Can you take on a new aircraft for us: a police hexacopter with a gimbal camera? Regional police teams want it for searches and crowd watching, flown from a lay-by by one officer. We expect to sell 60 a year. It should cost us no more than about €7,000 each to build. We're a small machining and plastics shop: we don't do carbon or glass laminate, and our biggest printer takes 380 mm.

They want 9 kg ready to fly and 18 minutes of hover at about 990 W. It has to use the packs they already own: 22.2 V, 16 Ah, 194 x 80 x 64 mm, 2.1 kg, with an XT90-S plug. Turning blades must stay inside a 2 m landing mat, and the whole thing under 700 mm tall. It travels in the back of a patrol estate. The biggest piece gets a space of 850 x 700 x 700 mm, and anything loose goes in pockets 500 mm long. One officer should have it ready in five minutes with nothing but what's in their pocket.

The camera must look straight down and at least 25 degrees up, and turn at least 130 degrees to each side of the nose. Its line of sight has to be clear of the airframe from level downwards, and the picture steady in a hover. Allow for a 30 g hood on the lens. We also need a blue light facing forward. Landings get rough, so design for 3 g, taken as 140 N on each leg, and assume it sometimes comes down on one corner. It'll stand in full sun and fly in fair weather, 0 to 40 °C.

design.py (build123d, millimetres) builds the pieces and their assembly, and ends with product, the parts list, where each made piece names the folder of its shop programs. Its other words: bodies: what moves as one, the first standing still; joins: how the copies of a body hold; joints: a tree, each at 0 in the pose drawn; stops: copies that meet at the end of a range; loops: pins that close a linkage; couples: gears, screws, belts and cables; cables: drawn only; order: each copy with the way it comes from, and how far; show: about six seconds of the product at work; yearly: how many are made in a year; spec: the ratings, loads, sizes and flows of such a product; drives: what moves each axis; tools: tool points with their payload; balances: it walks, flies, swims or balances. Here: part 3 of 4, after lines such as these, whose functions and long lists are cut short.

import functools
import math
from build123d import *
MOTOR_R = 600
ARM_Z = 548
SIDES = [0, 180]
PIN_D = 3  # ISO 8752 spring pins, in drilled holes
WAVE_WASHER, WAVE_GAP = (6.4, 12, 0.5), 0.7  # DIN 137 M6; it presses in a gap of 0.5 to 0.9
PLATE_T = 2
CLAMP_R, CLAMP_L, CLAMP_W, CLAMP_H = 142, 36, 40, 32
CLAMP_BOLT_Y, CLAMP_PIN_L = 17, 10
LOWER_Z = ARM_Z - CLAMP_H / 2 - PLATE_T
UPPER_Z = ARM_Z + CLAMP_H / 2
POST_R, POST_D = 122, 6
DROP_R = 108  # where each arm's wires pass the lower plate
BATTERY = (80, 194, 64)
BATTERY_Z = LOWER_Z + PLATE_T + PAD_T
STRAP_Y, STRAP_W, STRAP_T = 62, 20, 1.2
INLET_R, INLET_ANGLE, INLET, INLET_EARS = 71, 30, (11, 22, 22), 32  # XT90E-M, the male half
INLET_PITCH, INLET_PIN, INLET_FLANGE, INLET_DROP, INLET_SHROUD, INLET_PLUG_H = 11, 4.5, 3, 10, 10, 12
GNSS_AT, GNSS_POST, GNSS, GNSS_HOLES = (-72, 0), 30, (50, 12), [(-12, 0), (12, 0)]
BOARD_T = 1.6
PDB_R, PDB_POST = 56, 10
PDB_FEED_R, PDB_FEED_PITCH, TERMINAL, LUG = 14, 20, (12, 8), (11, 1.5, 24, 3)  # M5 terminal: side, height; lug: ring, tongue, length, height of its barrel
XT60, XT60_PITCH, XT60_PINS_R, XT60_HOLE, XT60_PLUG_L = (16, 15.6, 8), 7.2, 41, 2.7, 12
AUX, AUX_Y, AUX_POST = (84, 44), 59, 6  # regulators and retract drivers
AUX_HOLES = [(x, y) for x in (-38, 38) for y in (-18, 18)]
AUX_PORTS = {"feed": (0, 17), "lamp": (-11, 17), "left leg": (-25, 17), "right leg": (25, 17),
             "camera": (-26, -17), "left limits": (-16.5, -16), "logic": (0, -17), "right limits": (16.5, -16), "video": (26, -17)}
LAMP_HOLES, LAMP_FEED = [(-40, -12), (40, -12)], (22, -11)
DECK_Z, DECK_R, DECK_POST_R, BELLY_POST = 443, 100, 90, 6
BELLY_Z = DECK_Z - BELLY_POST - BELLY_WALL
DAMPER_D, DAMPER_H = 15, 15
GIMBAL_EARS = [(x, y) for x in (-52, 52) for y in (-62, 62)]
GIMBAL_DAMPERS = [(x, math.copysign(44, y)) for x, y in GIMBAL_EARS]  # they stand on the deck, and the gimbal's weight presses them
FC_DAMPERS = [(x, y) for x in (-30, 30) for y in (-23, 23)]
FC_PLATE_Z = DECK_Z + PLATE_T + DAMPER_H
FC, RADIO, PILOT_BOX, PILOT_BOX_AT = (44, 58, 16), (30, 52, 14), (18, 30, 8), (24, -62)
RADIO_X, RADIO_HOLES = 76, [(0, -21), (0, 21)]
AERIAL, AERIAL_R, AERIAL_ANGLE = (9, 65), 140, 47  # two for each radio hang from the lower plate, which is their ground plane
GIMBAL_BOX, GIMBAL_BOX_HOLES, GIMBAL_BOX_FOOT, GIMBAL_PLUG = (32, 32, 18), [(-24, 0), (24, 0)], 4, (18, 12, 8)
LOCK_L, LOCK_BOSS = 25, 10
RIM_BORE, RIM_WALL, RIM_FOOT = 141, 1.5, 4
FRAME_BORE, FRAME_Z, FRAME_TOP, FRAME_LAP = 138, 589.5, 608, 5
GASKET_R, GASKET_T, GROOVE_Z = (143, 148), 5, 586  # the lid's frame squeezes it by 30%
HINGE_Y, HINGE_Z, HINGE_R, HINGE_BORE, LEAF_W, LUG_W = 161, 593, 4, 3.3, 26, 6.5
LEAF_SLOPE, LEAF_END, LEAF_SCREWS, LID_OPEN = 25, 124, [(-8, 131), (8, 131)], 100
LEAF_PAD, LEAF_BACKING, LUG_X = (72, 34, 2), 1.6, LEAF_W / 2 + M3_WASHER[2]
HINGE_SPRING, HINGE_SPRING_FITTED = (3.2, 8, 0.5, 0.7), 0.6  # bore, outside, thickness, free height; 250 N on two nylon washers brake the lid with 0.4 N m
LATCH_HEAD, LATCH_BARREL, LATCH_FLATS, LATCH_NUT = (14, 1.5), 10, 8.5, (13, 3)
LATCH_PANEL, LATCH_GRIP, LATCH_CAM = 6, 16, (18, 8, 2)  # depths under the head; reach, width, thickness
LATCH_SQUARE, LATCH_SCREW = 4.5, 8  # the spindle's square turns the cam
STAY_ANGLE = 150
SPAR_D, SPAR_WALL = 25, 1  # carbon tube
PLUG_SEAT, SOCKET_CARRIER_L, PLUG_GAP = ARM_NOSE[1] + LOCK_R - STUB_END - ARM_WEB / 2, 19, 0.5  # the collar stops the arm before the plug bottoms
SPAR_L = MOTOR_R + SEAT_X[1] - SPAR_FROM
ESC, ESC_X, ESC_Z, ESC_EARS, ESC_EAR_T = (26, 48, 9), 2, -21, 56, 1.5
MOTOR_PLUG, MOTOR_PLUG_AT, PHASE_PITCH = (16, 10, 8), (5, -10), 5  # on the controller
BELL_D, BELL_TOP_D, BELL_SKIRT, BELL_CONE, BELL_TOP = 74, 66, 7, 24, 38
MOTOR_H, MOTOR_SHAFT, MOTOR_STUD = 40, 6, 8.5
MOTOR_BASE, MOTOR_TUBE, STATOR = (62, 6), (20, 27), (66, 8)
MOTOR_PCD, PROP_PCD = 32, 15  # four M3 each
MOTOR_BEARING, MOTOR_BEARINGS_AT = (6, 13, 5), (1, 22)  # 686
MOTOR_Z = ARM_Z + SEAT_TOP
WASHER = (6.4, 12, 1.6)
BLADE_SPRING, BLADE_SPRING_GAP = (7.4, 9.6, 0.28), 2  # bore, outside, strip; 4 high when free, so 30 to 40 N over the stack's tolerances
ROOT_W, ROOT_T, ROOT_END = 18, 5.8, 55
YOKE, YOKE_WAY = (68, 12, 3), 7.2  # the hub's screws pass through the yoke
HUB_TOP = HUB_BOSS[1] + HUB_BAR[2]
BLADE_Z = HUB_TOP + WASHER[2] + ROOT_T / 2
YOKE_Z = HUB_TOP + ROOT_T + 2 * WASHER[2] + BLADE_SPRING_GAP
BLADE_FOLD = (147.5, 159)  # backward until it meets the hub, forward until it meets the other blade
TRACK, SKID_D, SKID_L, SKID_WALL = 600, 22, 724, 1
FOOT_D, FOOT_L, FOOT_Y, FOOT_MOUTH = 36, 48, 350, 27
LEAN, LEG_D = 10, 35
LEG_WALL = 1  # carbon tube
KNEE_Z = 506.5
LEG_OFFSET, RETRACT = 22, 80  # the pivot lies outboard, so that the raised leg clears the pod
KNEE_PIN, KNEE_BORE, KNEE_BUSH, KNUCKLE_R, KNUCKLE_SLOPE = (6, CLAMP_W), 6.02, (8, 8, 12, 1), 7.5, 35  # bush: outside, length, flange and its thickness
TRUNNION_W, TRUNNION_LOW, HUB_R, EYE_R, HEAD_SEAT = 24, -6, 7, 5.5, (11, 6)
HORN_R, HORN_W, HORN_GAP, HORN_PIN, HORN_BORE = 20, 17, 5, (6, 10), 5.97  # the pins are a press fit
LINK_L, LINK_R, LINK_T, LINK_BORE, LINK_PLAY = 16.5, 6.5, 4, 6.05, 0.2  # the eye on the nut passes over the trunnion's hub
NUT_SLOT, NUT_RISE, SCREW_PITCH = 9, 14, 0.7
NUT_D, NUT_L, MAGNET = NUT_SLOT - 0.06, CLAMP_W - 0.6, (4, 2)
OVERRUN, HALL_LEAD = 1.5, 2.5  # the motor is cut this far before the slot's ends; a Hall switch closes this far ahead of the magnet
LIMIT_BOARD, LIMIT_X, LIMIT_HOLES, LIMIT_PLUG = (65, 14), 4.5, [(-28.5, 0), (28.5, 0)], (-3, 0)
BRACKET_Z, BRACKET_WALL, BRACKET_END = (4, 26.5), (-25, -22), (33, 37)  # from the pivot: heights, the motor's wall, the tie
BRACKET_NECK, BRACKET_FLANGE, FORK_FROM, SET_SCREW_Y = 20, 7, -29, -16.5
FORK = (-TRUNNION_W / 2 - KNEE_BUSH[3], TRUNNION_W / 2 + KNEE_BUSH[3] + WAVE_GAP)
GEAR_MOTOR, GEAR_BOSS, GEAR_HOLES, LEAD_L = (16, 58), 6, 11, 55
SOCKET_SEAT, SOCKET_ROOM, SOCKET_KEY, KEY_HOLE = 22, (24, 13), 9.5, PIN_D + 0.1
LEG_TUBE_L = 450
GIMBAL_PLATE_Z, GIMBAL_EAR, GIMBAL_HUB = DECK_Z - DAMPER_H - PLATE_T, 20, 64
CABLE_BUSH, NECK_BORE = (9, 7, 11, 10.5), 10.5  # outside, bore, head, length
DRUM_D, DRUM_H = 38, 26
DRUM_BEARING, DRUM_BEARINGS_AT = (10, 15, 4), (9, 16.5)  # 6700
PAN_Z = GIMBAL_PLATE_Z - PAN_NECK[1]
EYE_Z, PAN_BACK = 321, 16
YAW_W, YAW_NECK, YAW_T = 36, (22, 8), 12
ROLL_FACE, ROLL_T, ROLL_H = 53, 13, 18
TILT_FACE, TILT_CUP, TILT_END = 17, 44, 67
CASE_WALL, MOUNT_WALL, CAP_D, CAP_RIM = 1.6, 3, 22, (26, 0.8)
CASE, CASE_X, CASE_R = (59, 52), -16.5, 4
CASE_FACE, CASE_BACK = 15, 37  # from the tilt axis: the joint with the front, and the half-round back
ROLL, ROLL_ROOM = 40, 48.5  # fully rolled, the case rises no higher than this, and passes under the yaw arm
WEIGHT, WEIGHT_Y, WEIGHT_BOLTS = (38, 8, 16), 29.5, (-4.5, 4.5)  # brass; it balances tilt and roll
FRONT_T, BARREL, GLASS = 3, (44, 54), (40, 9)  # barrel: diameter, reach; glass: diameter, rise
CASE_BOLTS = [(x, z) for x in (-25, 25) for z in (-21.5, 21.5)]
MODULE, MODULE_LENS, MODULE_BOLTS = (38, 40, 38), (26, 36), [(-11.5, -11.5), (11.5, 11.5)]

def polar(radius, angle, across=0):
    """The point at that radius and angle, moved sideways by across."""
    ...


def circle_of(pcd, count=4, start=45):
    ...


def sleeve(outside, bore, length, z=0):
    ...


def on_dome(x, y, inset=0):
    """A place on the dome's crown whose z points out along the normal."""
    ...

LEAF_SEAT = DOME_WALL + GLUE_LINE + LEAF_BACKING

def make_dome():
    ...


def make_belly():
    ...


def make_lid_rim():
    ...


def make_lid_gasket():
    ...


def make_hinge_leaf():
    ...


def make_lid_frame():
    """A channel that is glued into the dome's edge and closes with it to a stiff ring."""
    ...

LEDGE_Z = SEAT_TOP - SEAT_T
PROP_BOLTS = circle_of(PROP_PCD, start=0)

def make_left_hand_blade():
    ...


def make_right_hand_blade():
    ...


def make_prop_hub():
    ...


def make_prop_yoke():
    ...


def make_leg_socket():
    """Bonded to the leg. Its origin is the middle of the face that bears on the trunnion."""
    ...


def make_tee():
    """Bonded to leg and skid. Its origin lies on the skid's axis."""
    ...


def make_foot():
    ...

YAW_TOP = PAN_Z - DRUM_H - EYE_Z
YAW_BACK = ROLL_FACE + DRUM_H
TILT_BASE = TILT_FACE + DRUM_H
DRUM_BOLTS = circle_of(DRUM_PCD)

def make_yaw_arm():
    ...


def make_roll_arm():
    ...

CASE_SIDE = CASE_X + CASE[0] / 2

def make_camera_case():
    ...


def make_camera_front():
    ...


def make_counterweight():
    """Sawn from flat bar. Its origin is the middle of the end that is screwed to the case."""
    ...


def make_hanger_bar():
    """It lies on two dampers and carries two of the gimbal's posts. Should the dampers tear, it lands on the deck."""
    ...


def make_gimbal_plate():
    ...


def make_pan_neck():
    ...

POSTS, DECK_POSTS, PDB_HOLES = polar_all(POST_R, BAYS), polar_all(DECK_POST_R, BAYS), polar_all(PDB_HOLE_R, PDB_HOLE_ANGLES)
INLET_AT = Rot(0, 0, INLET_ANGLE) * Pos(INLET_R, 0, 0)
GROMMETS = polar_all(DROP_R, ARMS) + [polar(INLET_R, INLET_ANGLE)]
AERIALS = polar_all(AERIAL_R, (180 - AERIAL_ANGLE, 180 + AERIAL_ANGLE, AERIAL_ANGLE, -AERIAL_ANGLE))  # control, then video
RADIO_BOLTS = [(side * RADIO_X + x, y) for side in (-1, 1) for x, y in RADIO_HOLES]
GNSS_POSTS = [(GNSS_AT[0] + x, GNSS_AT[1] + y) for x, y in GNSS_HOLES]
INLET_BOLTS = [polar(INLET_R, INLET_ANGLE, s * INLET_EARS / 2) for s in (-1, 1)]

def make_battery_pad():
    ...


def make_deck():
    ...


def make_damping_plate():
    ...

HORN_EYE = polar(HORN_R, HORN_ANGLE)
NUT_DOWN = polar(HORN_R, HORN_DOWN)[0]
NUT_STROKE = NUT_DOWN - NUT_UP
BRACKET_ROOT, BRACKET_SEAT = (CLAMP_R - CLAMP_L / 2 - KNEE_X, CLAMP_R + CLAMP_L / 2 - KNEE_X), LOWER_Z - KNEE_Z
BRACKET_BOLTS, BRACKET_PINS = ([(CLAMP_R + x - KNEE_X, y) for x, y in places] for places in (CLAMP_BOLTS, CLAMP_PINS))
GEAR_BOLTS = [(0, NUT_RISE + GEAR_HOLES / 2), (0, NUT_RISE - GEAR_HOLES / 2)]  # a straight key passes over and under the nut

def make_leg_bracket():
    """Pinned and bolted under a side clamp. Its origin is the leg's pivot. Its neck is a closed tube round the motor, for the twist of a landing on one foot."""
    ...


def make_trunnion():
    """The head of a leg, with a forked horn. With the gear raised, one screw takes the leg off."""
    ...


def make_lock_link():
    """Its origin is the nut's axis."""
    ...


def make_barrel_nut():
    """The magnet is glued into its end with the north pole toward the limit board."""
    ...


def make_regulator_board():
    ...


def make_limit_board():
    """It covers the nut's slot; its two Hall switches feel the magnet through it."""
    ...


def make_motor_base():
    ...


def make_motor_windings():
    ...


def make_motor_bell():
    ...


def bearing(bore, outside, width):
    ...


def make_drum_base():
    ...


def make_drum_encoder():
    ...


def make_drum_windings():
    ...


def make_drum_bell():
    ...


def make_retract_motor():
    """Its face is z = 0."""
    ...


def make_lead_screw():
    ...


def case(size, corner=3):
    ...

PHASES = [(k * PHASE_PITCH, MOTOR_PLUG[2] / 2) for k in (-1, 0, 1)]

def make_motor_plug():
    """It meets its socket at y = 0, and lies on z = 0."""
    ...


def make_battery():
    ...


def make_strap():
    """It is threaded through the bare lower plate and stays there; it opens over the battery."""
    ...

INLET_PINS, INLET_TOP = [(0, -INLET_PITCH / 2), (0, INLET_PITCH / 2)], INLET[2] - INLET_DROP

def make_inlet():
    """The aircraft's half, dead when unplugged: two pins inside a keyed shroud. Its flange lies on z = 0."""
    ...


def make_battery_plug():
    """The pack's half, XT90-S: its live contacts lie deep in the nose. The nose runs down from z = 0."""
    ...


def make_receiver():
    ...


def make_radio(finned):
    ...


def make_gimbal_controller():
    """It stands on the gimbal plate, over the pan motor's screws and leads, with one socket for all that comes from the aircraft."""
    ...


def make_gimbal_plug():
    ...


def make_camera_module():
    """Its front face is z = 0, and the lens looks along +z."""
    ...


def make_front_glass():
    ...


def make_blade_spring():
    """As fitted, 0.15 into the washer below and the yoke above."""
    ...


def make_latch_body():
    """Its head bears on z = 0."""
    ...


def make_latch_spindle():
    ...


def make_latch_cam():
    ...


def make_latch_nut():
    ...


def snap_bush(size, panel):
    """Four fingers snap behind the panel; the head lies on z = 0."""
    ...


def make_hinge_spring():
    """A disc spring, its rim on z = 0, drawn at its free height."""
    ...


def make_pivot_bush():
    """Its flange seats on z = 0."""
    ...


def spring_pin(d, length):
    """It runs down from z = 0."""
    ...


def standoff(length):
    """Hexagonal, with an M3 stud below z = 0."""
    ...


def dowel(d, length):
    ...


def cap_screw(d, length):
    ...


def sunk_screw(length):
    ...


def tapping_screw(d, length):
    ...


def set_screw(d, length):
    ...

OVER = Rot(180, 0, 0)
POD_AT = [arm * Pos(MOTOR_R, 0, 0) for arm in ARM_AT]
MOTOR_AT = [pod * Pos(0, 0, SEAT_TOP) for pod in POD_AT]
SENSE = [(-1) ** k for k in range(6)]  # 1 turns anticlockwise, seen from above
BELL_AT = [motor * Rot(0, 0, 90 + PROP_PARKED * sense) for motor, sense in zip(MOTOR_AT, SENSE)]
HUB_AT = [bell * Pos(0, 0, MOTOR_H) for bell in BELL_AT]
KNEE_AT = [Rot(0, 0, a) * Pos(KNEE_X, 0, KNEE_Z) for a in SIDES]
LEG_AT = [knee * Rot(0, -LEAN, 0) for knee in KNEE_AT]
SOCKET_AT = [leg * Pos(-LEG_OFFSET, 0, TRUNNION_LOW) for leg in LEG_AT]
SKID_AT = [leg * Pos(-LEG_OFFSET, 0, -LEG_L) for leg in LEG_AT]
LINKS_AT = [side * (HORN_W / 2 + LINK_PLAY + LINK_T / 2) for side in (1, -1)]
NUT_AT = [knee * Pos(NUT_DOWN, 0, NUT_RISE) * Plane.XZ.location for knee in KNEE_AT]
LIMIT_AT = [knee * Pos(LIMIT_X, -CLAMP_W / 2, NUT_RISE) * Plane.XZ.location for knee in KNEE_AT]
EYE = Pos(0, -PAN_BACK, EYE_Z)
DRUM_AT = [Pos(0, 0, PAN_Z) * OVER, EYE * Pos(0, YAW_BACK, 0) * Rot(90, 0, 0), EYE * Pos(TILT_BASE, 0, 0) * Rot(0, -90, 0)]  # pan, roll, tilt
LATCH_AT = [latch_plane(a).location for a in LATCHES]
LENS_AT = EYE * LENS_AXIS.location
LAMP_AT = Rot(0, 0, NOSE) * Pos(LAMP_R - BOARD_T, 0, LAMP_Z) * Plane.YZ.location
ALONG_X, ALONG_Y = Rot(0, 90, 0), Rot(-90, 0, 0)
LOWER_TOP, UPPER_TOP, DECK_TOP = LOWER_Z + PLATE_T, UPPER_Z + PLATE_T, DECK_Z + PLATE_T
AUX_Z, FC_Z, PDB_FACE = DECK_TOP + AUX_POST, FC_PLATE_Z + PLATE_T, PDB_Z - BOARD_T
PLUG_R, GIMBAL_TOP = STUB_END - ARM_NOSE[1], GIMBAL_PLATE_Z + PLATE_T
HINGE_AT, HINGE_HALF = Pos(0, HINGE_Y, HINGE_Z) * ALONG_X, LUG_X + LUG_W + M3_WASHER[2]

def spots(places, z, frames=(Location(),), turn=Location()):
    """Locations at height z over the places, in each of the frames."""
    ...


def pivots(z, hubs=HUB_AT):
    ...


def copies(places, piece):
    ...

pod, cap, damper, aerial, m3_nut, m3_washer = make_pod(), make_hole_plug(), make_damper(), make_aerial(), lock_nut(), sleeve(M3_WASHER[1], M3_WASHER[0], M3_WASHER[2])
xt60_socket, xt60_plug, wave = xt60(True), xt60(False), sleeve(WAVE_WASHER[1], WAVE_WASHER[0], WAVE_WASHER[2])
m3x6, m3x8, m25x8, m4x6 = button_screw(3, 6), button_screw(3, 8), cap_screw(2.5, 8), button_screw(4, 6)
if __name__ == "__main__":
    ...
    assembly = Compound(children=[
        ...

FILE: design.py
        *copies(spots([MOTOR_PLUG_AT], ESC_Z + ESC[2], [pod * Pos(ESC_X, 0, 0) for pod in POD_AT]), make_motor_plug()),  # Motor plug
        *copies(spots([(ESC_X, -ESC_EARS / 2), (ESC_X, ESC_EARS / 2)], ESC_Z + ESC_EAR_T, POD_AT), tapping_screw(2.2, 6.5)),  # Controller screw
        *copies(MOTOR_AT, make_motor_base()),  # Motor base
        *copies(MOTOR_AT, make_motor_windings()),  # Motor windings
        *copies([motor * Pos(0, 0, z) for motor in MOTOR_AT for z in MOTOR_BEARINGS_AT], bearing(*MOTOR_BEARING)),  # Motor bearing
        *copies(BELL_AT, make_motor_bell()),  # Motor bell
        *copies(spots(circle_of(MOTOR_PCD), LEDGE_Z, POD_AT, OVER), cap_screw(3, 10)),  # Motor screw
        *copies(HUB_AT, make_prop_hub()),  # Propeller hub
        *copies(spots(PROP_BOLTS, HUB_TOP, HUB_AT), sunk_screw(12)),  # Hub screw
        *copies(pivots(HUB_TOP) + pivots(BLADE_Z + ROOT_T / 2), sleeve(WASHER[1], WASHER[0], WASHER[2])),  # Blade washer
        *copies(pivots(BLADE_Z, HUB_AT[::2]), make_right_hand_blade()),  # Right-hand blade
        *copies(pivots(BLADE_Z, HUB_AT[1::2]), make_left_hand_blade()),  # Left-hand blade
        *copies(pivots(YOKE_Z - BLADE_SPRING_GAP), make_blade_spring()),  # Blade wave spring
        *copies(spots([(0, 0)], YOKE_Z, HUB_AT), make_prop_yoke()),  # Propeller yoke
        *copies(pivots(YOKE_Z + YOKE[2]), cap_screw(4, 16)),  # Blade screw
        *copies(KNEE_AT, make_leg_bracket()),  # Leg bracket
        *copies(spots(BRACKET_BOLTS, BRACKET_SEAT - BRACKET_FLANGE, KNEE_AT, OVER), cap_screw(3, 16)),  # Bracket screw
        *copies(spots([(BRACKET_WALL[0], 0)], NUT_RISE, KNEE_AT, ALONG_X), make_retract_motor()),  # Retract motor
        *copies(spots([(BRACKET_WALL[0], 0)], NUT_RISE, KNEE_AT, ALONG_X), make_lead_screw()),  # Lead screw
        *copies([knee * Pos(BRACKET_WALL[1], y, z) * ALONG_X for knee in KNEE_AT for y, z in GEAR_BOLTS], cap_screw(2, 6)),  # Retract motor screw
        *copies(NUT_AT, make_barrel_nut()),  # Barrel nut
        *copies(spots([(0, 0)], NUT_L / 2 - MAGNET[1], NUT_AT), sleeve(MAGNET[0], 0, MAGNET[1])),  # Nut magnet
        *copies([nut * Pos(0, 0, z - LINK_T / 2) for nut in NUT_AT for z in LINKS_AT], make_lock_link()),  # Lock link
        *copies([leg * Pos(HORN_EYE[0], 0, HORN_EYE[1]) * Rot(a, 0, 0) * Pos(0, 0, HORN_GAP / 2 + 0.1) for leg in LEG_AT for a in (90, -90)], dowel(*HORN_PIN)),  # Horn pin
        *copies(LIMIT_AT, make_limit_board()),  # Limit board
        *copies(spots(LIMIT_HOLES, BOARD_T, LIMIT_AT), cap_screw(2, 6)),  # Limit board screw
        *copies(spots([(0, -KNEE_PIN[1] / 2)], 0, KNEE_AT, ALONG_Y), dowel(*KNEE_PIN)),  # Pivot pin
        *copies(spots([(0, SET_SCREW_Y)], -KNEE_PIN[0] / 2 - 4, KNEE_AT, OVER), set_screw(3, 4)),  # Pivot set screw
        *copies(spots([(0, FORK[1] - WAVE_GAP)], 0, KNEE_AT, ALONG_Y), wave),  # Pivot wave washer
        *copies(LEG_AT, make_trunnion()),  # Trunnion
        *copies([leg * Rot(a, 0, 0) * Pos(0, 0, TRUNNION_W / 2) for leg in LEG_AT for a in (90, -90)], make_pivot_bush()),  # Pivot bush
        *copies(SOCKET_AT, make_leg_socket()),  # Leg socket
        *copies(spots([(-LEG_OFFSET, 0)], HUB_R - HEAD_SEAT[1], LEG_AT), cap_screw(6, 20)),  # Socket screw
        *copies(spots([(SOCKET_KEY, 0)], 8, SOCKET_AT), spring_pin(PIN_D, 12)),  # Socket key
        *copies(spots([(0, 0)], -SOCKET_SEAT, SOCKET_AT), sleeve(LEG_D, LEG_D - 2 * LEG_WALL, LEG_TUBE_L, -LEG_TUBE_L)),  # Leg
        *copies(SKID_AT, make_tee()),  # Tee
        *copies([skid * ALONG_Y for skid in SKID_AT], sleeve(SKID_D, SKID_D - 2 * SKID_WALL, SKID_L, -SKID_L / 2)),  # Skid
        *copies([skid * Rot(a, 0, 0) * Pos(0, 0, FOOT_Y) for skid in SKID_AT for a in (90, -90)], make_foot()),  # Foot

        *copies(spots(DECK_POSTS, DECK_TOP), sleeve(POST_D, 3, LOWER_Z - DECK_TOP)),  # Deck post
        *copies(spots(DECK_POSTS, LOWER_TOP), m3x8),  # Deck post screw
        Pos(0, 0, DECK_Z) * make_deck(),  # Deck-1
        *copies(spots(DECK_POSTS, DECK_Z, turn=OVER), standoff(BELLY_POST)),  # Belly standoff
        Location() * make_belly(),  # Belly-1
        *copies(spots(DECK_POSTS, BELLY_Z, turn=OVER), m3x6),  # Belly screw
        *copies(spots(FC_DAMPERS, DECK_TOP), damper),  # Controller damper
        *copies(spots(GIMBAL_DAMPERS, DECK_TOP), damper),  # Gimbal damper
        *copies(spots(FC_DAMPERS + GIMBAL_DAMPERS, DECK_Z, turn=OVER) + spots(FC_DAMPERS + GIMBAL_DAMPERS, FC_Z), m4x6),  # Damper screw
        *copies(spots([(x, 0) for x, _ in GIMBAL_EARS[::2]], FC_PLATE_Z), make_hanger_bar()),  # Hanger bar
        *copies(spots(GIMBAL_EARS, GIMBAL_TOP), sleeve(POST_D, 3, FC_PLATE_Z - GIMBAL_TOP)),  # Gimbal post
        *copies(spots(GIMBAL_EARS, FC_Z) + spots(GIMBAL_EARS, GIMBAL_PLATE_Z, turn=OVER), m3x8),  # Gimbal post screw
        Pos(0, 0, FC_PLATE_Z) * make_damping_plate(),  # Damping plate-1
        Pos(0, 0, FC_Z) * case(FC),  # Flight controller-1
        Pos(*PILOT_BOX_AT, DECK_TOP) * case(PILOT_BOX),  # Power module-1
        Pos(-RADIO_X, 0, DECK_TOP) * make_radio(False),  # Control radio-1
        Pos(RADIO_X, 0, DECK_TOP) * make_radio(True),  # Video transmitter-1
        *copies(spots(RADIO_BOLTS, DECK_Z, turn=OVER), m3x6),  # Radio screw
        *copies(spots(AERIALS[:2], LOWER_Z), aerial),  # Control aerial
        *copies(spots(AERIALS[2:], LOWER_Z), aerial),  # Video aerial
        *copies(spots(AERIALS, LOWER_TOP), m3x6),  # Aerial screw
        Pos(0, 0, GIMBAL_TOP) * make_gimbal_controller(),  # Gimbal controller-1
        *copies(spots(GIMBAL_BOX_HOLES, GIMBAL_PLATE_Z, turn=OVER), m3x6),  # Gimbal controller screw
        Pos(0, 0, GIMBAL_TOP) * make_gimbal_plug(),  # Gimbal plug-1
        *copies(spots(AUX_HOLES, DECK_TOP, [Pos(0, AUX_Y)]), standoff(AUX_POST)),  # Regulator standoff
        *copies(spots(AUX_HOLES, DECK_Z, [Pos(0, AUX_Y)], OVER), m3_nut),  # Regulator nut
        Pos(0, AUX_Y, AUX_Z) * make_regulator_board(),  # Regulator board-1
        *copies(spots(AUX_HOLES, AUX_Z + BOARD_T, [Pos(0, AUX_Y)]), m3x6),  # Regulator screw
        Pos(0, 0, GIMBAL_PLATE_Z) * make_gimbal_plate(),  # Gimbal plate-1
        Pos(0, 0, PAN_Z) * make_pan_neck(),  # Pan neck-1
        Pos(0, 0, GIMBAL_TOP) * snap_bush(CABLE_BUSH, PLATE_T),  # Cable bush-1
        *copies(DRUM_AT, make_drum_base()),  # Gimbal motor base
        *copies(DRUM_AT, make_drum_windings()),  # Gimbal motor windings
        *copies(DRUM_AT, make_drum_encoder()),  # Gimbal motor encoder
        *copies([drum * Pos(0, 0, z) for drum in DRUM_AT for z in DRUM_BEARINGS_AT], bearing(*DRUM_BEARING)),  # Gimbal motor bearing
        *copies(DRUM_AT, make_drum_bell()),  # Gimbal motor bell
        *copies(spots(DRUM_BOLTS, GIMBAL_TOP), cap_screw(2.5, 16)),  # Pan base screw
        *copies(spots(DRUM_BOLTS, DRUM_H + YAW_NECK[1] + CASE_WALL, DRUM_AT[:1]), cap_screw(2.5, 14)),  # Pan bell screw
        *copies(spots(DRUM_BOLTS, -MOUNT_WALL, DRUM_AT[1:], OVER), m25x8),  # Gimbal base screw
        *copies(spots(DRUM_BOLTS, DRUM_H + MOUNT_WALL, DRUM_AT[1:]), m25x8),  # Gimbal bell screw
        EYE * make_yaw_arm(),  # Yaw arm-1
        EYE * make_roll_arm(),  # Roll arm-1
        EYE * make_camera_case(),  # Camera case-1
        EYE * Pos(CASE_SIDE - MOUNT_WALL, WEIGHT_Y, 0) * make_counterweight(),  # Counterweight-1
        *copies([EYE * Pos(CASE_SIDE, WEIGHT_Y, z) * ALONG_X for z in WEIGHT_BOLTS], m3x8),  # Counterweight screw
        EYE * make_camera_front(),  # Camera front-1
        DRUM_AT[0] * Pos(0, 0, DRUM_H + YAW_NECK[1] + YAW_T) * cap,  # Gimbal cap-1
        DRUM_AT[1] * OVER * Pos(0, 0, YAW_T + 2) * cap,  # Gimbal cap-2
        DRUM_AT[1] * Pos(0, 0, DRUM_H + ROLL_T) * cap,  # Gimbal cap-3
        EYE * Pos(TILT_END, 0, 0) * ALONG_X * cap,  # Gimbal cap-4
        EYE * Pos(CASE_X - CASE[0] / 2, 0, 0) * ALONG_X * OVER * cap,  # Gimbal cap-5
        LENS_AT * Pos(0, 0, CASE_FACE) * make_camera_module(),  # Camera module-1
        *copies(spots(MODULE_BOLTS, CASE_FACE + FRONT_T, [LENS_AT]), cap_screw(2, 8)),  # Module screw
        *copies(spots(CASE_BOLTS, CASE_FACE + FRONT_T, [LENS_AT]), tapping_screw(2.2, 9.5)),  # Case screw
        LENS_AT * Pos(0, 0, BARREL[1] - 2) * make_front_glass(),  # Front glass-1
        Pos(0, 0, LOWER_TOP) * make_battery_pad(),  # Battery pad-1
        Pos(0, 0, BATTERY_Z) * make_battery(),  # Battery-1
        *copies(spots([(0, -STRAP_Y), (0, STRAP_Y)], LOWER_Z), make_strap()),  # Battery strap
        INLET_AT * Pos(0, 0, UPPER_TOP) * make_inlet(),  # Battery socket-1
        *copies(spots(INLET_BOLTS, UPPER_Z, turn=OVER), m3x6),  # Battery socket screw
        INLET_AT * Pos(0, 0, UPPER_TOP + INLET_TOP) * make_battery_plug(),  # Battery plug-1
        *copies(spots(GNSS_POSTS, UPPER_TOP + GNSS_POST, turn=OVER), standoff(GNSS_POST)),  # Receiver post
        *copies(spots(GNSS_POSTS, UPPER_Z, turn=OVER), m3x8),  # Receiver screw
        Pos(*GNSS_AT, UPPER_TOP + GNSS_POST) * make_receiver(),  # Satellite receiver-1
        Location() * make_lid_rim(),  # Lid rim-1
        *copies(spots(POSTS, UPPER_TOP + RIM_FOOT), cap_screw(3, 14)),  # Rim screw
        Pos(0, 0, GROOVE_Z) * make_lid_gasket(),  # Lid gasket-1
        Location() * make_dome(),  # Dome-1
        Location() * make_hinge_leaf(),  # Hinge leaf-1
        *copies([on_dome(x, y, LEAF_SEAT).location * OVER for x, y in LEAF_SCREWS], tapping_screw(2.9, 9.5)),  # Leaf screw
        *copies([HINGE_AT * turn * Pos(0, 0, LEAF_W / 2) for turn in (Location(), OVER)], m3_washer),  # Friction washer
        *copies([HINGE_AT * turn * Pos(0, 0, LUG_X + LUG_W) for turn in (Location(), OVER)], m3_washer),  # Hinge washer
        *copies([HINGE_AT * Pos(0, 0, HINGE_HALF + HINGE_SPRING_FITTED) * turn for turn in (OVER, Location())], make_hinge_spring()),  # Hinge spring
        HINGE_AT * Pos(0, 0, HINGE_HALF + 2 * HINGE_SPRING_FITTED) * cap_screw(3, 50),  # Hinge screw-1
        HINGE_AT * OVER * Pos(0, 0, HINGE_HALF) * m3_nut,  # Hinge nut-1
        Location() * make_lid_frame(),  # Lid frame-1
        *copies(LATCH_AT, make_latch_body()),  # Latch body
        *copies(LATCH_AT, make_latch_nut()),  # Latch nut
        *copies(LATCH_AT, make_latch_spindle()),  # Latch spindle
        *copies(LATCH_AT, make_latch_cam()),  # Latch cam
        *copies(spots([(0, 0)], -LATCH_GRIP - LATCH_CAM[2], LATCH_AT, OVER), m3x8),  # Latch screw
    ])


# ---------------------------------------------------------------- the product

def some(name, first, last=None):
    return [f"{name}-{k}" for k in range(first, (last or first) + 1)]


def share(name, each, k):
    """The k-th set of a piece that comes in sets of each."""
    return some(name, each * k + 1, each * (k + 1))


def made(folder, material, finish):
    return {"folder": folder, "material": material, "finish": finish}


def unit(name, material, finish, grams, threads=(), **more):
    return {"bought": name, "material": material, "finish": finish, "grams": grams, **({"threads": list(threads)} if threads else {}), **more}


def tapped(d, places, z0, z1, male=False):
    pitch = {2: 0.4, 2.5: 0.45, 3: 0.5, 4: 0.7, 5: 0.8, 10: 1}[d]
    return [{"male": male, "d": d, "pitch": pitch, "from": [x, y, z0], "to": [x, y, z1]} for x, y in places]


def spacer(length):
    return unit(f"aluminium round spacer M3 x {length:g}, threaded, outside 6", "aluminium", "red anodised", round(0.061 * length, 1), tapped(3, [(0, 0)], 0, length))


def carbon_tube(d, wall, length):
    return unit(f"roll-wrapped carbon fibre tube {d} x {d - 2 * wall}, cut to {length:g}", "carbon fibre", NYLON, round(0.00155 * math.pi * (d - wall) * wall * length))


def hex_post(length, grams):
    return unit(f"male-female hexagon standoff M3 x {length:g} + 6, 5.5 across flats, aluminium", "aluminium", "aluminium", grams,
                tapped(3, [(0, 0)], -0.5, -6, True) + tapped(3, [(0, 0)], length, max(length - 8, 1)))


def point(place, *xyz):
    return [round(v, 3) for v in (place * Pos(*xyz)).position]


def pointing(place, *xyz):
    """A direction in that frame."""
    return [round(v, 6) for v in (place * Pos(*xyz)).position - place.position]


def way(angle, sign=1):
    return [round(sign * v, 6) for v in (*polar(1, angle), 0)]


def put(names, source, travel=30):
    return {"put": [names] if isinstance(names, str) else names, "from": list(source), "travel": travel}


def wire(d, finish, points, bend=None, place=Location()):
    """A cable along straight runs with round bends. A point may name its body first; the next ones keep it."""
    body, nodes = "frame", []
    for p in points:
        body = p[0] if isinstance(p[0], str) else body
        nodes.append((body, Vector(point(place, *p[-3:]))))
    runs = [(b - a).normalized() for (_, a), (_, b) in zip(nodes, nodes[1:])]
    through = [(*nodes[0], runs[0])]
    for k, ((body, corner), before, after) in enumerate(zip(nodes[1:], runs, runs[1:])):
        radius = bend[k] if isinstance(bend, list) else bend or 3.3 * d
        reach = radius * math.tan(math.radians(before.get_angle(after)) / 2)
        if reach < 0.01:
            through.append((body, corner, after))
            continue
        middle = corner + (after - before).normalized() * (math.hypot(radius, reach) - radius)
        through += [(body, corner - before * reach, before), (body, middle, (before + after).normalized()), (body, corner + after * reach, after)]
    through.append((*nodes[-1], runs[-1]))
    through = [a for a, b in zip(through, through[1:]) if (a[1] - b[1]).length > 0.3] + through[-1:]
    return {"d": d, "finish": finish, "through": [[body, [round(v, 2) for v in at], [round(v, 4) for v in toward]] for body, at, toward in through]}


BLACK, WHITE, NAVY, NYLON = "black anodised", "white plastic", "#1c1670 plastic", "#16161a plastic"
ROTOR_MOTOR = "brushless outrunner motor 6608, 250 KV, 25.2 V 30 A, shaft 6"
GIMBAL_MOTOR = "hollow-shaft brushless gimbal motor 3108, 12 V 1.5 A, 0.08 N m, 0.12 N m peak, with 12-bit magnetic encoder and stop pin"
RETRACT_MOTOR = "planetary lead screw gear motor 16 mm with thrust bearings, 24 V 0.7 A, 500 rpm, 0.15 N m, greased screw M4 x 55, 300 N"
ARM_CONNECTOR = "XT60 size with two signal contacts, 60 A"
LATCH = "miniature quarter-turn cam latch with detent and seal, coin slot, head 14, barrel M10 x 1, grip 16"
DAMPER = "silicone gel buffer mount 15 x 15 M4, two tapped holes"
DAMPER_THREADS = tapped(4, [(0, 0)], 0, 5) + tapped(4, [(0, 0)], DAMPER_H, DAMPER_H - 5)
ABOVE, BELOW, RIGHT, LEFT, AFT, AHEAD = (0, 0, 1), (0, 0, -1), (1, 0, 0), (-1, 0, 0), (0, 1, 0), (0, -1, 0)
PODS = some("Pod", 1, 4) + some("Front pod", 1, 2)
BLADES = [share("Right-hand blade" if sense > 0 else "Left-hand blade", 2, k // 2) for k, sense in enumerate(SENSE)]
HANDS = ["right", "left"]

pieces = {
    "Lower plate": made("lower_plate", "aluminium 7075-T6", BLACK),
    "Upper plate": made("upper_plate", "aluminium 7075-T6", BLACK),
    "Deck": made("deck", "aluminium 7075-T6", BLACK),
    "Damping plate": made("damping_plate", "aluminium 7075-T6", BLACK),
    "Gimbal plate": made("gimbal_plate", "aluminium 7075-T6", BLACK),
    "Hanger bar": made("hanger_bar", "aluminium 7075-T6", BLACK),
    "Root clamp": made("root_clamp", "aluminium 6061-T6", BLACK),
    "Stub tube": made("stub_tube", "aluminium 6061-T6", BLACK),
    "Arm spigot": made("arm_spigot", "aluminium 6061-T6", BLACK),
    "Socket carrier": made("socket_carrier", "PA12", NYLON),
    "Plug carrier": made("plug_carrier", "PA12", NYLON),
    "Motor seat": made("motor_seat", "aluminium 6061-T6", BLACK),
    "Front waist": made("front_waist", "PA12", "#0e0e16 paint"),
    "Right waist": made("right_waist", "PA12", "#0e0e16 paint"),
    "Left waist": made("left_waist", "PA12", "#0e0e16 paint"),
    "Lamp lens": made("lamp_lens", "resin", "#2a22c0 plastic"),
    "Arm fairing": made("arm_fairing", "ASA", WHITE),
    "Pod": made("pod", "ASA", WHITE),
    "Front pod": made("pod", "ASA", NAVY),
    "Pod cover": made("pod_cover", "ASA", NYLON),
    "Propeller hub": made("propeller_hub", "aluminium 7075-T6", BLACK),
    "Propeller yoke": made("propeller_yoke", "aluminium 7075-T6", BLACK),
    "Right-hand blade": made("right_hand_blade", "PA6-GF30", NYLON),
    "Left-hand blade": made("left_hand_blade", "PA6-GF30", NYLON),
    "Leg bracket": made("leg_bracket", "aluminium 7075-T6", BLACK),
    "Trunnion": made("trunnion", "aluminium 7075-T6", BLACK),
    "Lock link": made("lock_link", "aluminium 7075-T6", BLACK),
    "Barrel nut": {**made("barrel_nut", "brass C360", "brass"), "threads": [{"male": False, "d": 4, "pitch": SCREW_PITCH, "from": [-NUT_D / 2, 0, 0], "to": [NUT_D / 2, 0, 0]}]},
    "Leg socket": made("leg_socket", "aluminium 6061-T6", BLACK),
    "Tee": made("tee", "PA12", NYLON),
    "Foot": made("foot", "rubber EPDM", "black rubber"),
    "Belly": made("belly", "ASA", WHITE),
    "Dome": made("dome", "ASA", WHITE),
    "Lid rim": made("lid_rim", "PA12", "white paint"),
    "Lid gasket": made("lid_gasket", "foam", "black rubber"),  # the softest EPDM sealing foam, 5 kPa as squeezed
    "Hinge leaf": made("hinge_leaf", "PA12", WHITE),
    "Lid frame": made("lid_frame", "PA12", NYLON),
    "Battery pad": made("battery_pad", "rubber EPDM", "black rubber"),
    "Pan neck": made("pan_neck", "aluminium 6061-T6", BLACK),
    "Yaw arm": made("yaw_arm", "PA12", NYLON),
    "Roll arm": made("roll_arm", "PA12", NYLON),
    "Camera case": made("camera_case", "PA12", NYLON),
    "Camera front": made("camera_front", "PA12", NYLON),
    "Counterweight": made("counterweight", "brass C360", "brass"),
    "Power board": made("power_board", "FR4", "green plastic"),
    "Regulator board": made("regulator_board", "FR4", "green plastic"),
    "Limit board": made("limit_board", "FR4", "green plastic"),
    "Lamp board": made("lamp_board", "FR4", "green plastic"),
    "Motor base": unit(ROTOR_MOTOR, "aluminium 7075", BLACK, 36, tapped(3, circle_of(MOTOR_PCD), 0, MOTOR_BASE[1])),
    "Motor windings": unit(ROTOR_MOTOR, "copper on silicon steel", "copper", 98),
    "Motor bearing": unit(ROTOR_MOTOR, "bearing steel", "steel", 2.7),
    "Motor bell": unit(ROTOR_MOTOR, "aluminium, steel and magnets", BLACK, 78, tapped(3, PROP_BOLTS, MOTOR_H, BELL_TOP - 4)),
    "Speed controller": unit("brushless speed controller 25.2 V 60 A with heat sink and motor socket", "aluminium and FR4", BLACK, 34),
    "Motor plug": unit("three-pole motor plug, 30 A", "nylon and brass", "yellow plastic", 3),
    "Gimbal motor base": unit(GIMBAL_MOTOR, "aluminium", BLACK, 16, tapped(2.5, DRUM_BOLTS, 0, 6)),
    "Gimbal motor windings": unit(GIMBAL_MOTOR, "copper on silicon steel", "copper", 22),
    "Gimbal motor encoder": unit(GIMBAL_MOTOR, "FR4", "green plastic", 1.5),
    "Gimbal motor bearing": unit(GIMBAL_MOTOR, "bearing steel", "steel", 1.9),
    "Gimbal motor bell": unit(GIMBAL_MOTOR, "aluminium, steel and magnets", BLACK, 27, tapped(2.5, DRUM_BOLTS, DRUM_H, DRUM_H - 5)),
    "Retract motor": unit(RETRACT_MOTOR, "steel", "steel", 54, tapped(2, circle_of(GEAR_HOLES, 2, 0), 0, -4.5)),
    "Lead screw": unit(RETRACT_MOTOR, "stainless steel", "steel", 6, tapped(4, [(0, 0)], 3, LEAD_L, True)),
    "Battery": unit("lithium polymer battery pack 6S 22.2 V 16 Ah 15 C in a hard case, with protection board and thermistor", "ABS case with lithium cells", "dark grey plastic", 2100),
    "Battery strap": unit("hook-and-loop battery strap 20 x 350", "nylon webbing", "red fabric", 6, flexible=True),
    "Battery socket": unit("XT90E-M shrouded male panel connector, 90 A, 180 A for 30 s", "nylon and brass", "yellow plastic", 12, tapped(3, [(0, -INLET_EARS / 2), (0, INLET_EARS / 2)], 0, INLET_FLANGE)),
    "Battery plug": unit("XT90-S female anti-spark plug, 90 A, 180 A for 30 s", "nylon and brass", "yellow plastic", 9),
    "Power terminal": unit("reflow board terminal M5, 12 x 12 x 8, 90 A, 180 A for 30 s", "brass", "tin-plated steel", 7, tapped(5, [(0, 0)], TERMINAL[1], 0.5)),
    "Cable lug": unit("insulated crimp ring terminal M5, 10 mm2", "copper", "tin-plated steel", 3),
    "Arm socket": unit("XT60PW board socket, 60 A", "nylon and brass", "yellow plastic", 4),
    "Arm plug": unit("XT60 plug, 60 A", "nylon and brass", "yellow plastic", 3.5),
    "Stub socket": unit(f"female connector, {ARM_CONNECTOR}", "nylon and brass", "yellow plastic", 4),
    "Spigot plug": unit(f"male connector, {ARM_CONNECTOR}", "nylon and brass", "yellow plastic", 3.5),
    "Power module": unit("step-down power module 10 to 30 V in, 5.3 V 3 A out", "plastic and FR4", "dark grey plastic", 8),
    "Flight controller": unit("flight controller 5 V 2.5 W with two supply inputs, gyroscopes, accelerometers and barometer", "plastic and FR4", "orange plastic", 45),
    "Control radio": unit("control and telemetry radio 900 MHz, 5 V 1 W, with two aerial ports", "aluminium and FR4", "blue anodised", 28, tapped(3, RADIO_HOLES, 0, 5)),
    "Video transmitter": unit("video transmitter 2.4 GHz, 12 V 5 W, with heat sink fins and two aerial ports", "aluminium and FR4", BLACK, 42, tapped(3, RADIO_HOLES, 0, 5)),
    **{f"{name} aerial": unit(f"whip aerial {band}, 9 x 65, M3 base, with coaxial lead", "plastic and brass", NYLON, 6, tapped(3, [(0, 0)], 0, -5)) for name, band in (("Control", "900 MHz"), ("Video", "2.4 GHz"))},
    "Gimbal controller": unit("three-axis gimbal controller 8 to 26 V, 1.5 A a motor, 2.3 A peak, with camera feed-through", "plastic and FR4", "dark grey plastic", 24,
                              tapped(3, GIMBAL_BOX_HOLES, 0, GIMBAL_BOX_FOOT)),
    "Gimbal plug": unit("keyed ten-pole plug, 3 A a contact", "nylon and brass", WHITE, 2),
    "Satellite receiver": unit("satellite receiver with compass, 5 V 0.3 W", "plastic and FR4", WHITE, 30, tapped(3, GNSS_HOLES, 0, 7)),
    "Camera module": unit("zoom camera module 1080p with inertial sensor, 12 V 3 W", "aluminium and glass", BLACK, 95, tapped(2, MODULE_BOLTS, 0, -6)),
    "Front glass": unit("coated glass dome window 40 mm", "glass", "#62e0b0 plastic", 8),
    "Spar": carbon_tube(SPAR_D, SPAR_WALL, SPAR_L), "Leg": carbon_tube(LEG_D, LEG_WALL, LEG_TUBE_L), "Skid": carbon_tube(SKID_D, SKID_WALL, SKID_L),
    "Gimbal damper": unit(f"{DAMPER}, 2 N/mm", "silicone on steel plates", "black rubber", 7, DAMPER_THREADS),
    "Controller damper": unit(f"{DAMPER}, 0.5 N/mm", "silicone on steel plates", "black rubber", 7, DAMPER_THREADS),  # 24 Hz
    "Plate grommet": unit("rubber grommet for a 25 mm hole, 25 x 19, 2 mm panel", "rubber", "black rubber", 3, flexible=True),
    "Latch body": unit(LATCH, "pa66", WHITE, 1.2, tapped(LATCH_BARREL, [(0, 0)], 0, 1 - LATCH_GRIP, True)),
    "Latch nut": unit(LATCH, "pa66", WHITE, 0.3, tapped(LATCH_BARREL, [(0, 0)], -LATCH_PANEL, -LATCH_PANEL - LATCH_NUT[1])),
    "Latch spindle": unit(LATCH, "acetal", WHITE, 1, tapped(3, [(0, 0)], 0.2 - LATCH_GRIP - LATCH_CAM[2], LATCH_SCREW - LATCH_GRIP)),
    "Latch cam": unit(LATCH, "stainless steel", "steel", 2.5),
    "Latch screw": unit(LATCH, "stainless steel", "steel", 0.5, tapped(3, [(0, 0)], 0, -LATCH_SCREW, True)),
    **{name: unit(f"slotted spring pin ISO 8752 3 x {length}, heavy duty, 6.32 kN", "spring steel", "oiled spring steel", round(length / 30, 1), flexible=True)
       for name, length in (("Clamp pin", CLAMP_PIN_L), ("Socket key", 12))},
    "Horn pin": unit("hardened dowel pin 6 m6 x 10, steel, ISO 8734", "hardened steel", "steel", 2.2),
    "Gimbal cap": unit("shallow snap-in hole plug 22 mm, head 26, panel 1.6", "pa66", NYLON, 0.7, flexible=True),
    "Cable bush": unit("nylon snap bush for a 9 mm hole, bore 7, panel 2", "pa66", NYLON, 0.3, flexible=True),
    "Clamp bush": unit("nylon snap bush for a 22 mm hole, bore 18, panel 2", "pa66", NYLON, 1, flexible=True),
    "Spar bush": unit("nylon push-in end bush for a tube of 23 mm bore, opening 18", "pa66", NYLON, 1, flexible=True),
    "Pivot bush": unit("flanged composite bush 6 x 8 x 8, flange 12", "mild steel strip with sintered bronze and PTFE lining", "tin-plated steel", 1.8),
    "Arm lock screw": unit("knurled thumb screw M4 x 25, low, head 16 x 3.5, with nylon locking patch", "stainless steel", "blackened steel", 7.5, tapped(4, [(0, 0)], 0, -LOCK_L, True)),
    "Hub post": spacer(CLAMP_H), "Power board post": spacer(PDB_POST), "Deck post": spacer(LOWER_Z - DECK_TOP), "Gimbal post": spacer(FC_PLATE_Z - GIMBAL_TOP),
    "Belly standoff": hex_post(BELLY_POST, 0.5), "Regulator standoff": hex_post(AUX_POST, 0.5), "Receiver post": hex_post(GNSS_POST, 2.1),
    # Black A2 stainless. Every screw that goes into metal has a nylon locking patch, which does not attack the plastics; it is not drawn
    **{name: {"bought": size, "material": "stainless steel 304", "finish": "blackened steel"} for size, names in {
        "ISO7380 M3x6": ["Power board screw", "Belly screw", "Regulator screw", "Battery socket screw", "Radio screw", "Aerial screw", "Gimbal controller screw"],
        "ISO7380 M3x8": ["Clamp foot screw", "Hub post screw", "Deck post screw", "Receiver screw", "Gimbal post screw", "Counterweight screw"],
        "ISO7380 M4x6": ["Damper screw"], "ISO7380 M5x8": ["Terminal screw"],
        "ISO4762 M2x6": ["Retract motor screw", "Limit board screw"], "ISO4762 M2x8": ["Module screw"],
        "ISO4762 M2.5x8": ["Gimbal base screw", "Gimbal bell screw"], "ISO4762 M2.5x14": ["Pan bell screw"], "ISO4762 M2.5x16": ["Pan base screw"],
        "ISO4762 M3x8": ["Pod screw"], "ISO4762 M3x10": ["Motor screw"], "ISO4762 M3x14": ["Rim screw", "Pinch screw"],
        "ISO4762 M3x25": ["Clamp screw"], "ISO4762 M4x16": ["Blade screw"],
        "ISO10642 M3x12": ["Hub screw"], "ISO10511 M3": ["Regulator nut", "Hinge nut"], "ISO4762 M3x50": ["Hinge screw"], "ISO7089 M3": ["Hinge washer"],
        "TAPPING 2.2x6.5": ["Controller screw"], "TAPPING 2.2x9.5": ["Case screw"], "TAPPING 2.9x9.5": ["Waist screw", "Lamp screw", "Leaf screw"],
        "ISO4026 M3x4": ["Pivot set screw"], "ISO2338 6x40": ["Pivot pin"]}.items() for name in names},
    # The screws that carry a landing are of class 12.9, with a black zinc flake coat
    **{name: {"bought": size, "material": "alloy steel, class 12.9", "finish": "black zinc steel"} for name, size in (("Bracket screw", "ISO4762 M3x16"), ("Socket screw", "ISO4762 M6x20"))},
    "Blade washer": {"bought": "NYLON M6", "finish": NYLON},
    "Friction washer": {"bought": "NYLON M3", "finish": WHITE},
    "Hinge spring": unit("disc spring 8 x 3.2 x 0.5, free height 0.7, 350 N", "stainless spring steel 17-7 PH", "steel", 0.2, flexible=True),
    "Nut magnet": {"bought": "MAGNET 4x2"},
    "Blade wave spring": unit("crest-to-crest wave spring for a 10 mm bore and a 7 mm shaft, three turns, free height 4, 35 N at 2", "stainless spring steel 17-7 PH", "steel", 0.2, flexible=True),
    "Pivot wave washer": {"bought": "DIN137 M6"},
}


def rotor_motor(k):
    return [f"{name}-{k + 1}" for name in ("Motor base", "Motor windings", "Motor bell")] + share("Motor bearing", 2, k)


def stator(k):
    return [f"Gimbal motor {name}-{k + 1}" for name in ("base", "windings", "encoder")] + share("Gimbal motor bearing", 2, k)


bodies = {
    "frame": ["Lower plate-1"],
    **{f"rotor {k + 1}": [f"Motor bell-{k + 1}", f"Propeller hub-{k + 1}", f"Propeller yoke-{k + 1}", *share("Hub screw", 4, k),
                          *share("Blade washer", 2, k), *share("Blade washer", 2, k + 6), *share("Blade wave spring", 2, k), *share("Blade screw", 2, k)] for k in range(6)},
    **{f"blade {n + 1}": [BLADES[n // 2][n % 2]] for n in range(12)},
    **{f"{hand} leg": [f"{name}-{k + 1}" for name in ("Trunnion", "Leg socket", "Socket screw", "Socket key", "Leg", "Tee", "Skid")]
       + [c for name in ("Pivot bush", "Horn pin", "Foot") for c in share(name, 2, k)] for k, hand in enumerate(HANDS)},
    **{f"{hand} nut": [f"Barrel nut-{k + 1}", f"Nut magnet-{k + 1}"] for k, hand in enumerate(HANDS)},
    **{f"{hand} link {n + 1}": [share("Lock link", 2, k)[n]] for k, hand in enumerate(HANDS) for n in range(2)},
    **{f"{hand} screw": [f"Lead screw-{k + 1}"] for k, hand in enumerate(HANDS)},
    "yaw arm": ["Gimbal motor bell-1", "Yaw arm-1", *some("Pan bell screw", 1, 4), *some("Gimbal cap", 1, 2), *stator(1), *share("Gimbal base screw", 4, 0)],
    "roll arm": ["Gimbal motor bell-2", "Roll arm-1", *share("Gimbal bell screw", 4, 0), *some("Gimbal cap", 3, 4), *stator(2), *share("Gimbal base screw", 4, 1)],
    "camera": ["Gimbal motor bell-3", "Camera case-1", "Camera front-1", "Camera module-1", "Front glass-1", "Gimbal cap-5", *share("Gimbal bell screw", 4, 1),
               *some("Module screw", 1, 2), *some("Case screw", 1, 4), "Counterweight-1", *some("Counterweight screw", 1, 2)],
    "lid": ["Dome-1", "Hinge leaf-1", *some("Leaf screw", 1, 2), "Lid frame-1", *some("Latch body", 1, 2), *some("Latch nut", 1, 2)],
    **{f"latch {n}": [f"Latch spindle-{n}", f"Latch cam-{n}", f"Latch screw-{n}"] for n in (1, 2)},
}

joins = [
    *[[f"{a}-{k + 1}", f"{b}-{k + 1}", how] for k in range(6) for a, b, how in (
        ("Stub tube", "Root clamp", "clamp"), ("Spar", "Motor seat", "clamp"), ("Clamp bush", "Root clamp", "snap"), ("Spar bush", "Spar", "press"), ("Arm spigot", "Spar", "glue"),
        ("Socket carrier", "Stub tube", "glue"), ("Stub socket", "Socket carrier", "glue"), ("Plug carrier", "Arm spigot", "glue"), ("Spigot plug", "Plug carrier", "glue"))],
    *[[f"Arm fairing-{k + 1}", PODS[k], "glue"] for k in range(6)],
    *[[pin, held, "press"] for k in range(6) for pin in share("Clamp pin", 2, k) for held in (f"Root clamp-{k + 1}", "Lower plate-1")],
    *[[part, "Power board-1", "solder"] for part in some("Arm socket", 1, 6) + some("Power terminal", 1, 2)],
    # Plugs hold by their sprung contacts
    *[[f"{plug}-{k + 1}", f"{socket}-{k + 1}", "press"] for k in range(6) for plug, socket in (("Arm plug", "Arm socket"), ("Motor plug", "Speed controller"))],
    ["Battery plug-1", "Battery socket-1", "press"], ["Gimbal plug-1", "Gimbal controller-1", "press"],
    *[j for k in range(2) for j in (*[[part, f"Trunnion-{k + 1}", "press"] for part in (f"Socket key-{k + 1}", *share("Pivot bush", 2, k), *share("Horn pin", 2, k))],
                                    *[[f"{a}-{k + 1}", f"{b}-{k + 1}", "glue"] for a, b in (("Leg", "Leg socket"), ("Leg", "Tee"), ("Skid", "Tee"), ("Nut magnet", "Barrel nut"))],
                                    *[[foot, f"Skid-{k + 1}", "press"] for foot in share("Foot", 2, k)])],
    *[[f"Gimbal cap-{k + 1}", host, "snap"] for k, host in enumerate(["Yaw arm-1", "Yaw arm-1", "Roll arm-1", "Roll arm-1", "Camera case-1"])],
    ["Power module-1", "Deck-1", "glue"], ["Flight controller-1", "Damping plate-1", "glue"],  # double-sided tape
    ["Lamp lens-1", "Front waist-1", "glue"], ["Front glass-1", "Camera front-1", "glue"],
    ["Battery pad-1", "Lower plate-1", "glue"], ["Lid gasket-1", "Lid rim-1", "glue"], ["Lid frame-1", "Dome-1", "glue"], ["Hinge leaf-1", "Dome-1", "glue"],
    ["Cable bush-1", "Gimbal plate-1", "snap"], *[[ring, "Lower plate-1", "snap"] for ring in some("Plate grommet", 1, len(GROMMETS))],
    *[[strap, held, "tie"] for strap in some("Battery strap", 1, 2) for held in ("Battery-1", "Lower plate-1")],  # closed by hook and loop
]

NUT_RANGE, RAISED = [-OVERRUN, round(NUT_STROKE, 2)], round(NUT_STROKE - OVERRUN, 2)
joints = [
    *[{"name": f"rotor {k + 1}", "type": "hinge", "on": "frame", "moves": f"rotor {k + 1}", "at": point(MOTOR_AT[k], 0, 0, BELL_CONE / 2), "axis": [0, 0, SENSE[k]]} for k in range(6)],
    *[{"name": f"blade {n + 1}", "type": "hinge", "on": f"rotor {n // 2 + 1}", "moves": f"blade {n + 1}", "at": point(pivot, 0, 0, 0), "axis": [0, 0, SENSE[n // 2]],
       "range": [-BLADE_FOLD[0], BLADE_FOLD[1]], "holds_by": [f"Blade washer-{n + 13}", BLADES[n // 2][n % 2]]} for n, pivot in enumerate(pivots(BLADE_Z))],
    # The gimbal's ranges are its controller's
    {"name": "pan", "type": "hinge", "on": "frame", "moves": "yaw arm", "at": point(DRUM_AT[0], 0, 0, DRUM_H / 2), "axis": [0, 0, 1], "range": [-150, 150]},
    {"name": "roll", "type": "hinge", "on": "yaw arm", "moves": "roll arm", "at": point(DRUM_AT[1], 0, 0, DRUM_H / 2), "axis": [0, 1, 0], "range": [-ROLL, ROLL]},
    {"name": "tilt", "type": "hinge", "on": "roll arm", "moves": "camera", "at": point(DRUM_AT[2], 0, 0, DRUM_H / 2), "axis": [-1, 0, 0], "range": [-90, 30]},
    *[j for hand, a, knee in zip(HANDS, SIDES, KNEE_AT) for j in (
        {"name": f"{hand} nut", "type": "slide", "on": "frame", "moves": f"{hand} nut", "at": point(knee, NUT_DOWN, 0, NUT_RISE), "axis": way(a, -1), "range": NUT_RANGE, "lifted": True},
        {"name": f"{hand} leg", "type": "hinge", "on": "frame", "moves": f"{hand} leg", "at": point(knee, 0, 0, 0), "axis": way(a - 90), "range": [0, RETRACT], "lifted": True},
        {"name": f"{hand} screw", "type": "hinge", "on": "frame", "moves": f"{hand} screw", "at": point(knee, BRACKET_WALL[0], 0, NUT_RISE), "axis": way(a)})],
    *[{"name": f"{hand} link {n + 1}", "type": "hinge", "on": f"{hand} nut", "moves": f"{hand} link {n + 1}", "at": point(nut, 0, 0, z), "axis": way(a - 90)}
      for hand, a, nut in zip(HANDS, SIDES, NUT_AT) for n, z in enumerate(LINKS_AT)],
    {"name": "lid", "type": "hinge", "on": "frame", "moves": "lid", "at": [0, HINGE_Y, HINGE_Z], "axis": [-1, 0, 0], "range": [0, LID_OPEN],
     "after": {"latch 1": 90, "latch 2": 90}, "holds_by": ["Latch cam-1", "Lid rim-1"]},
    *[{"name": f"latch {k + 1}", "type": "hinge", "on": "lid", "moves": f"latch {k + 1}", "at": point(place, 0, 0, 0), "axis": pointing(place, 0, 0, 1), "range": [0, 90],
       "holds_by": [f"Latch body-{k + 1}", f"Latch spindle-{k + 1}"]} for k, place in enumerate(LATCH_AT)],
]

# Rails. 22.2 V from the battery through its plug, the only hard isolator, and two 8 AWG leads with ring lugs to the power board: 45 A in hover, 165 A for seconds at full thrust.
#   The pack's protection board guards this rail; as on such aircraft it has no fuse, which would stop all six rotors at once.
#   Six XT60 outlets, two 14 AWG wires each, lead to the sockets in the stub tubes, and the arms' plugs on to the speed controllers. The 250 KV motors draw 27 A at most on a full pack.
#   Three phase leads and a plug go on to each motor, which has no encoder and no brake.
#   22.2 V through a 3 A fuse: the gimbal controller, 2.2 A with its three motors at their rated current.
#   22.2 V through a 2 A fuse of its own: the power module, whose 5.3 V feed the flight controller, and through it the control radio and the satellite receiver, 0.8 A together.
#   22.2 V through a 3 A fuse: the regulator board, and on it a bridge driver for each retract motor, limited to 0.7 A.
#   12 V 3 A from that board: camera 0.25 A, video transmitter 0.4, lamp 0.2.
#   5 V 3 A from that board: the limit boards, and the flight controller's second input, which takes over if the power module fails.
#   On that board only leads with the same pin-out share a plug: feed XH 2, retract motors EH 2, camera and video PH 2, lamp PH 3, logic PH 9, limit boards GH 4.
# Signals. The flight controller has a lead to each speed controller (throttle out, current back), to the power board's voltage divider, the retract drivers, the radio, the receiver
#   and the gimbal's plug. At each end of a retract's stroke a Hall switch pulls its driver's input low, which stops the motor; the flight controller reads all four, and lands only
#   with both legs locked. Each radio has two coaxial leads. Each gimbal motor has a phase lead and an encoder lead through the hollow shafts, and one more goes to the camera and its
#   inertial sensor; these are drawn through with bare contacts as the gimbal is built, and get their housings after.
# Stop. A disarm command, or a lost link after landing, takes the throttle signal from all six controllers. An aircraft has no stop button.
# The looms are tied to the deck's posts and slots; the ties and the small plugs are not drawn
RED_WIRE, BLACK_WIRE, LOOM = "red rubber", "black rubber", "grey rubber"
PLUG_Z, FC_TOP, AUX_TOP, ESC_TOP = PDB_FACE - XT60[2] / 2, FC_Z + FC[2], AUX_Z + BOARD_T, ARM_Z + ESC_Z + ESC[2]


def from_port(name, z, *onward):
    x, y = AUX_PORTS[name]
    return [(x, AUX_Y + y, AUX_TOP), (x, AUX_Y + y, z), *onward]

def twin(points):
    """A red and a black core side by side."""
    cores = []
    for colour, side in ((RED_WIRE, 1), (BLACK_WIRE, -1)):
        moved = [Vector(p) + Vector(1, 0.6, 0.8) * side for p in points]
        for end, inner in ((0, 1), (-1, -2)):
            run = (moved[inner] - moved[end]).normalized()
            moved[end] += run * (Vector(points[end]) - moved[end]).dot(run)
        cores.append(wire(1.6, colour, [tuple(p) for p in moved], 6.5))
    return cores


def arm_wires(angle):
    """In the spar they lie in waves, and the phase leads in a loop, so that the cover comes down with the controller on it."""
    place, drop, esc = Rot(0, 0, angle), DROP_R + 1, MOTOR_R + ESC_X - 6.5
    to_stub = lambda y: [(drop, y, ARM_Z), (PLUG_R - PLUG_GAP - XT60[0], y, ARM_Z)]
    waves = [(330, 0), *[(342 + 24 * k, 11.5 * (-1) ** k) for k in range(10)], (570, 0)]
    in_arm = lambda y: [(PLUG_R + XT60_PLUG_L, y, ARM_Z), *[(r, y, ARM_Z + z) for r, z in waves], (esc, y, ARM_Z), (esc, y, ESC_TOP)]
    low, high = ESC_TOP + MOTOR_PLUG[2] / 2, MOTOR_Z - 11
    phase = lambda x: [(x, MOTOR_PLUG_AT[1] + MOTOR_PLUG[1], low), (x, 30, low), (x, 30, high), (x, -21, high), (x, -21, MOTOR_Z)]
    cores = ((RED_WIRE, -XT60_PITCH / 2), (BLACK_WIRE, XT60_PITCH / 2))
    return [*[wire(3.5, colour, [(PDB_R + XT60_PLUG_L, y, PLUG_Z), (drop, y, PLUG_Z), *to_stub(y)], place=place) for colour, y in cores],
            *[wire(3.5, colour, in_arm(y), place=place) for colour, y in cores],
            wire(2, LOOM, [(16, 0, FC_TOP), (16, 0, 500), (drop, 0, 500), *to_stub(0)], 11.5, place), wire(2, LOOM, in_arm(0), 11.5, place),
            *[wire(3, colour, phase(MOTOR_R + ESC_X + MOTOR_PLUG_AT[0] + x), place=place) for colour, (x, _) in zip((RED_WIRE, "yellow rubber", BLACK_WIRE), PHASES)]]


def battery_wires(colour, side, lug):
    x, y = polar(INLET_R, INLET_ANGLE, side * INLET_PITCH / 2)
    top, barrel = BATTERY_Z + BATTERY[2], point(lug, LUG[2], 0, LUG[3])
    return [wire(6, colour, [(x - 40, y, top), (x - 40, y, top + 19), (x, y, top + 19), (x, y, UPPER_TOP + INLET_TOP + INLET_PLUG_H)], 19),
            wire(6, colour, [(x, y, UPPER_TOP - INLET_DROP), (x, y, barrel[2]), barrel], 19)]


def coax(aerial):
    x, y = aerial
    fore, port = math.copysign(1, y), math.copysign(RADIO_X + 10, x)
    high, low = LOWER_Z - 7, DECK_TOP + RADIO[2] / 2
    return wire(2, BLACK_WIRE, [(x, y - fore * AERIAL[0] / 2, high), (x, 84 * fore, high), (port, 44 * fore, low), (port, fore * RADIO[1] / 2, low)])


def to_gimbal(x, z):
    """The loop of slack by which the gimbal is plugged in while it is held under the belly."""
    level = GIMBAL_TOP + GIMBAL_BOX[2] + GIMBAL_PLUG[2] / 2
    return [(x, -80, z), (x, -80, level), (x, -GIMBAL_PLUG[1], level)]


def retract_wires(k):
    hand, s, z = HANDS[k], (1, -1)[k], KNEE_Z + NUT_RISE
    plug = point(LIMIT_AT[k], *LIMIT_PLUG, BOARD_T + 3.2)
    return [*twin(from_port(f"{hand} leg", 480, (s * 100, 14, 480), (s * 117, 0, 492), (s * 117, 0, z), point(KNEE_AT[k], BRACKET_WALL[0] - GEAR_MOTOR[1], 0, NUT_RISE))),
            wire(2, LOOM, from_port(f"{hand} limits", 492, (s * 110, plug[1], 492), (s * 150, plug[1], z), plug))]


def gimbal_loom(x, aside, reach):
    """From the gimbal controller through the hollow shafts. reach: 0 ends at the pan motor, 1 at the roll motor, 2 at the tilt motor, 3 at the camera."""
    run, z = EYE_Z + YAW_TOP - YAW_NECK[1] - YAW_T / 2 + aside / 2, EYE_Z - aside
    back, across, side = YAW_BACK + 7.7 + aside - PAN_BACK, ROLL_FACE - 7.2 - PAN_BACK, TILT_BASE + 7.2
    stages = [[(x, aside, GIMBAL_TOP + GIMBAL_BOX_FOOT), (x, aside, PAN_Z)],
              [("yaw arm", x, aside, run), (x, 23, run), (x, back, run - 14), (x, back, z), (x, YAW_BACK - PAN_BACK, z)],
              [("roll arm", x, across, z), (side, across, z), (side, -PAN_BACK, z), (TILT_BASE, -PAN_BACK, z)],
              [("camera", CASE_X + MODULE[0] / 2, -PAN_BACK, z)]]
    return wire(1.6, LOOM, [p for stage in stages[:reach + 1] for p in stage], [6, 6, 20, 16, 6, 6, 5.3, 19, 5.3, 6])


LAMP_END = point(LAMP_AT, *LAMP_FEED, 0)
STAY = polar(POST_R - 3, STAY_ANGLE), polar(FRAME_BORE + RIM_WALL, STAY_ANGLE)  # a cord from a rim screw to the lid's frame takes a push on the open lid
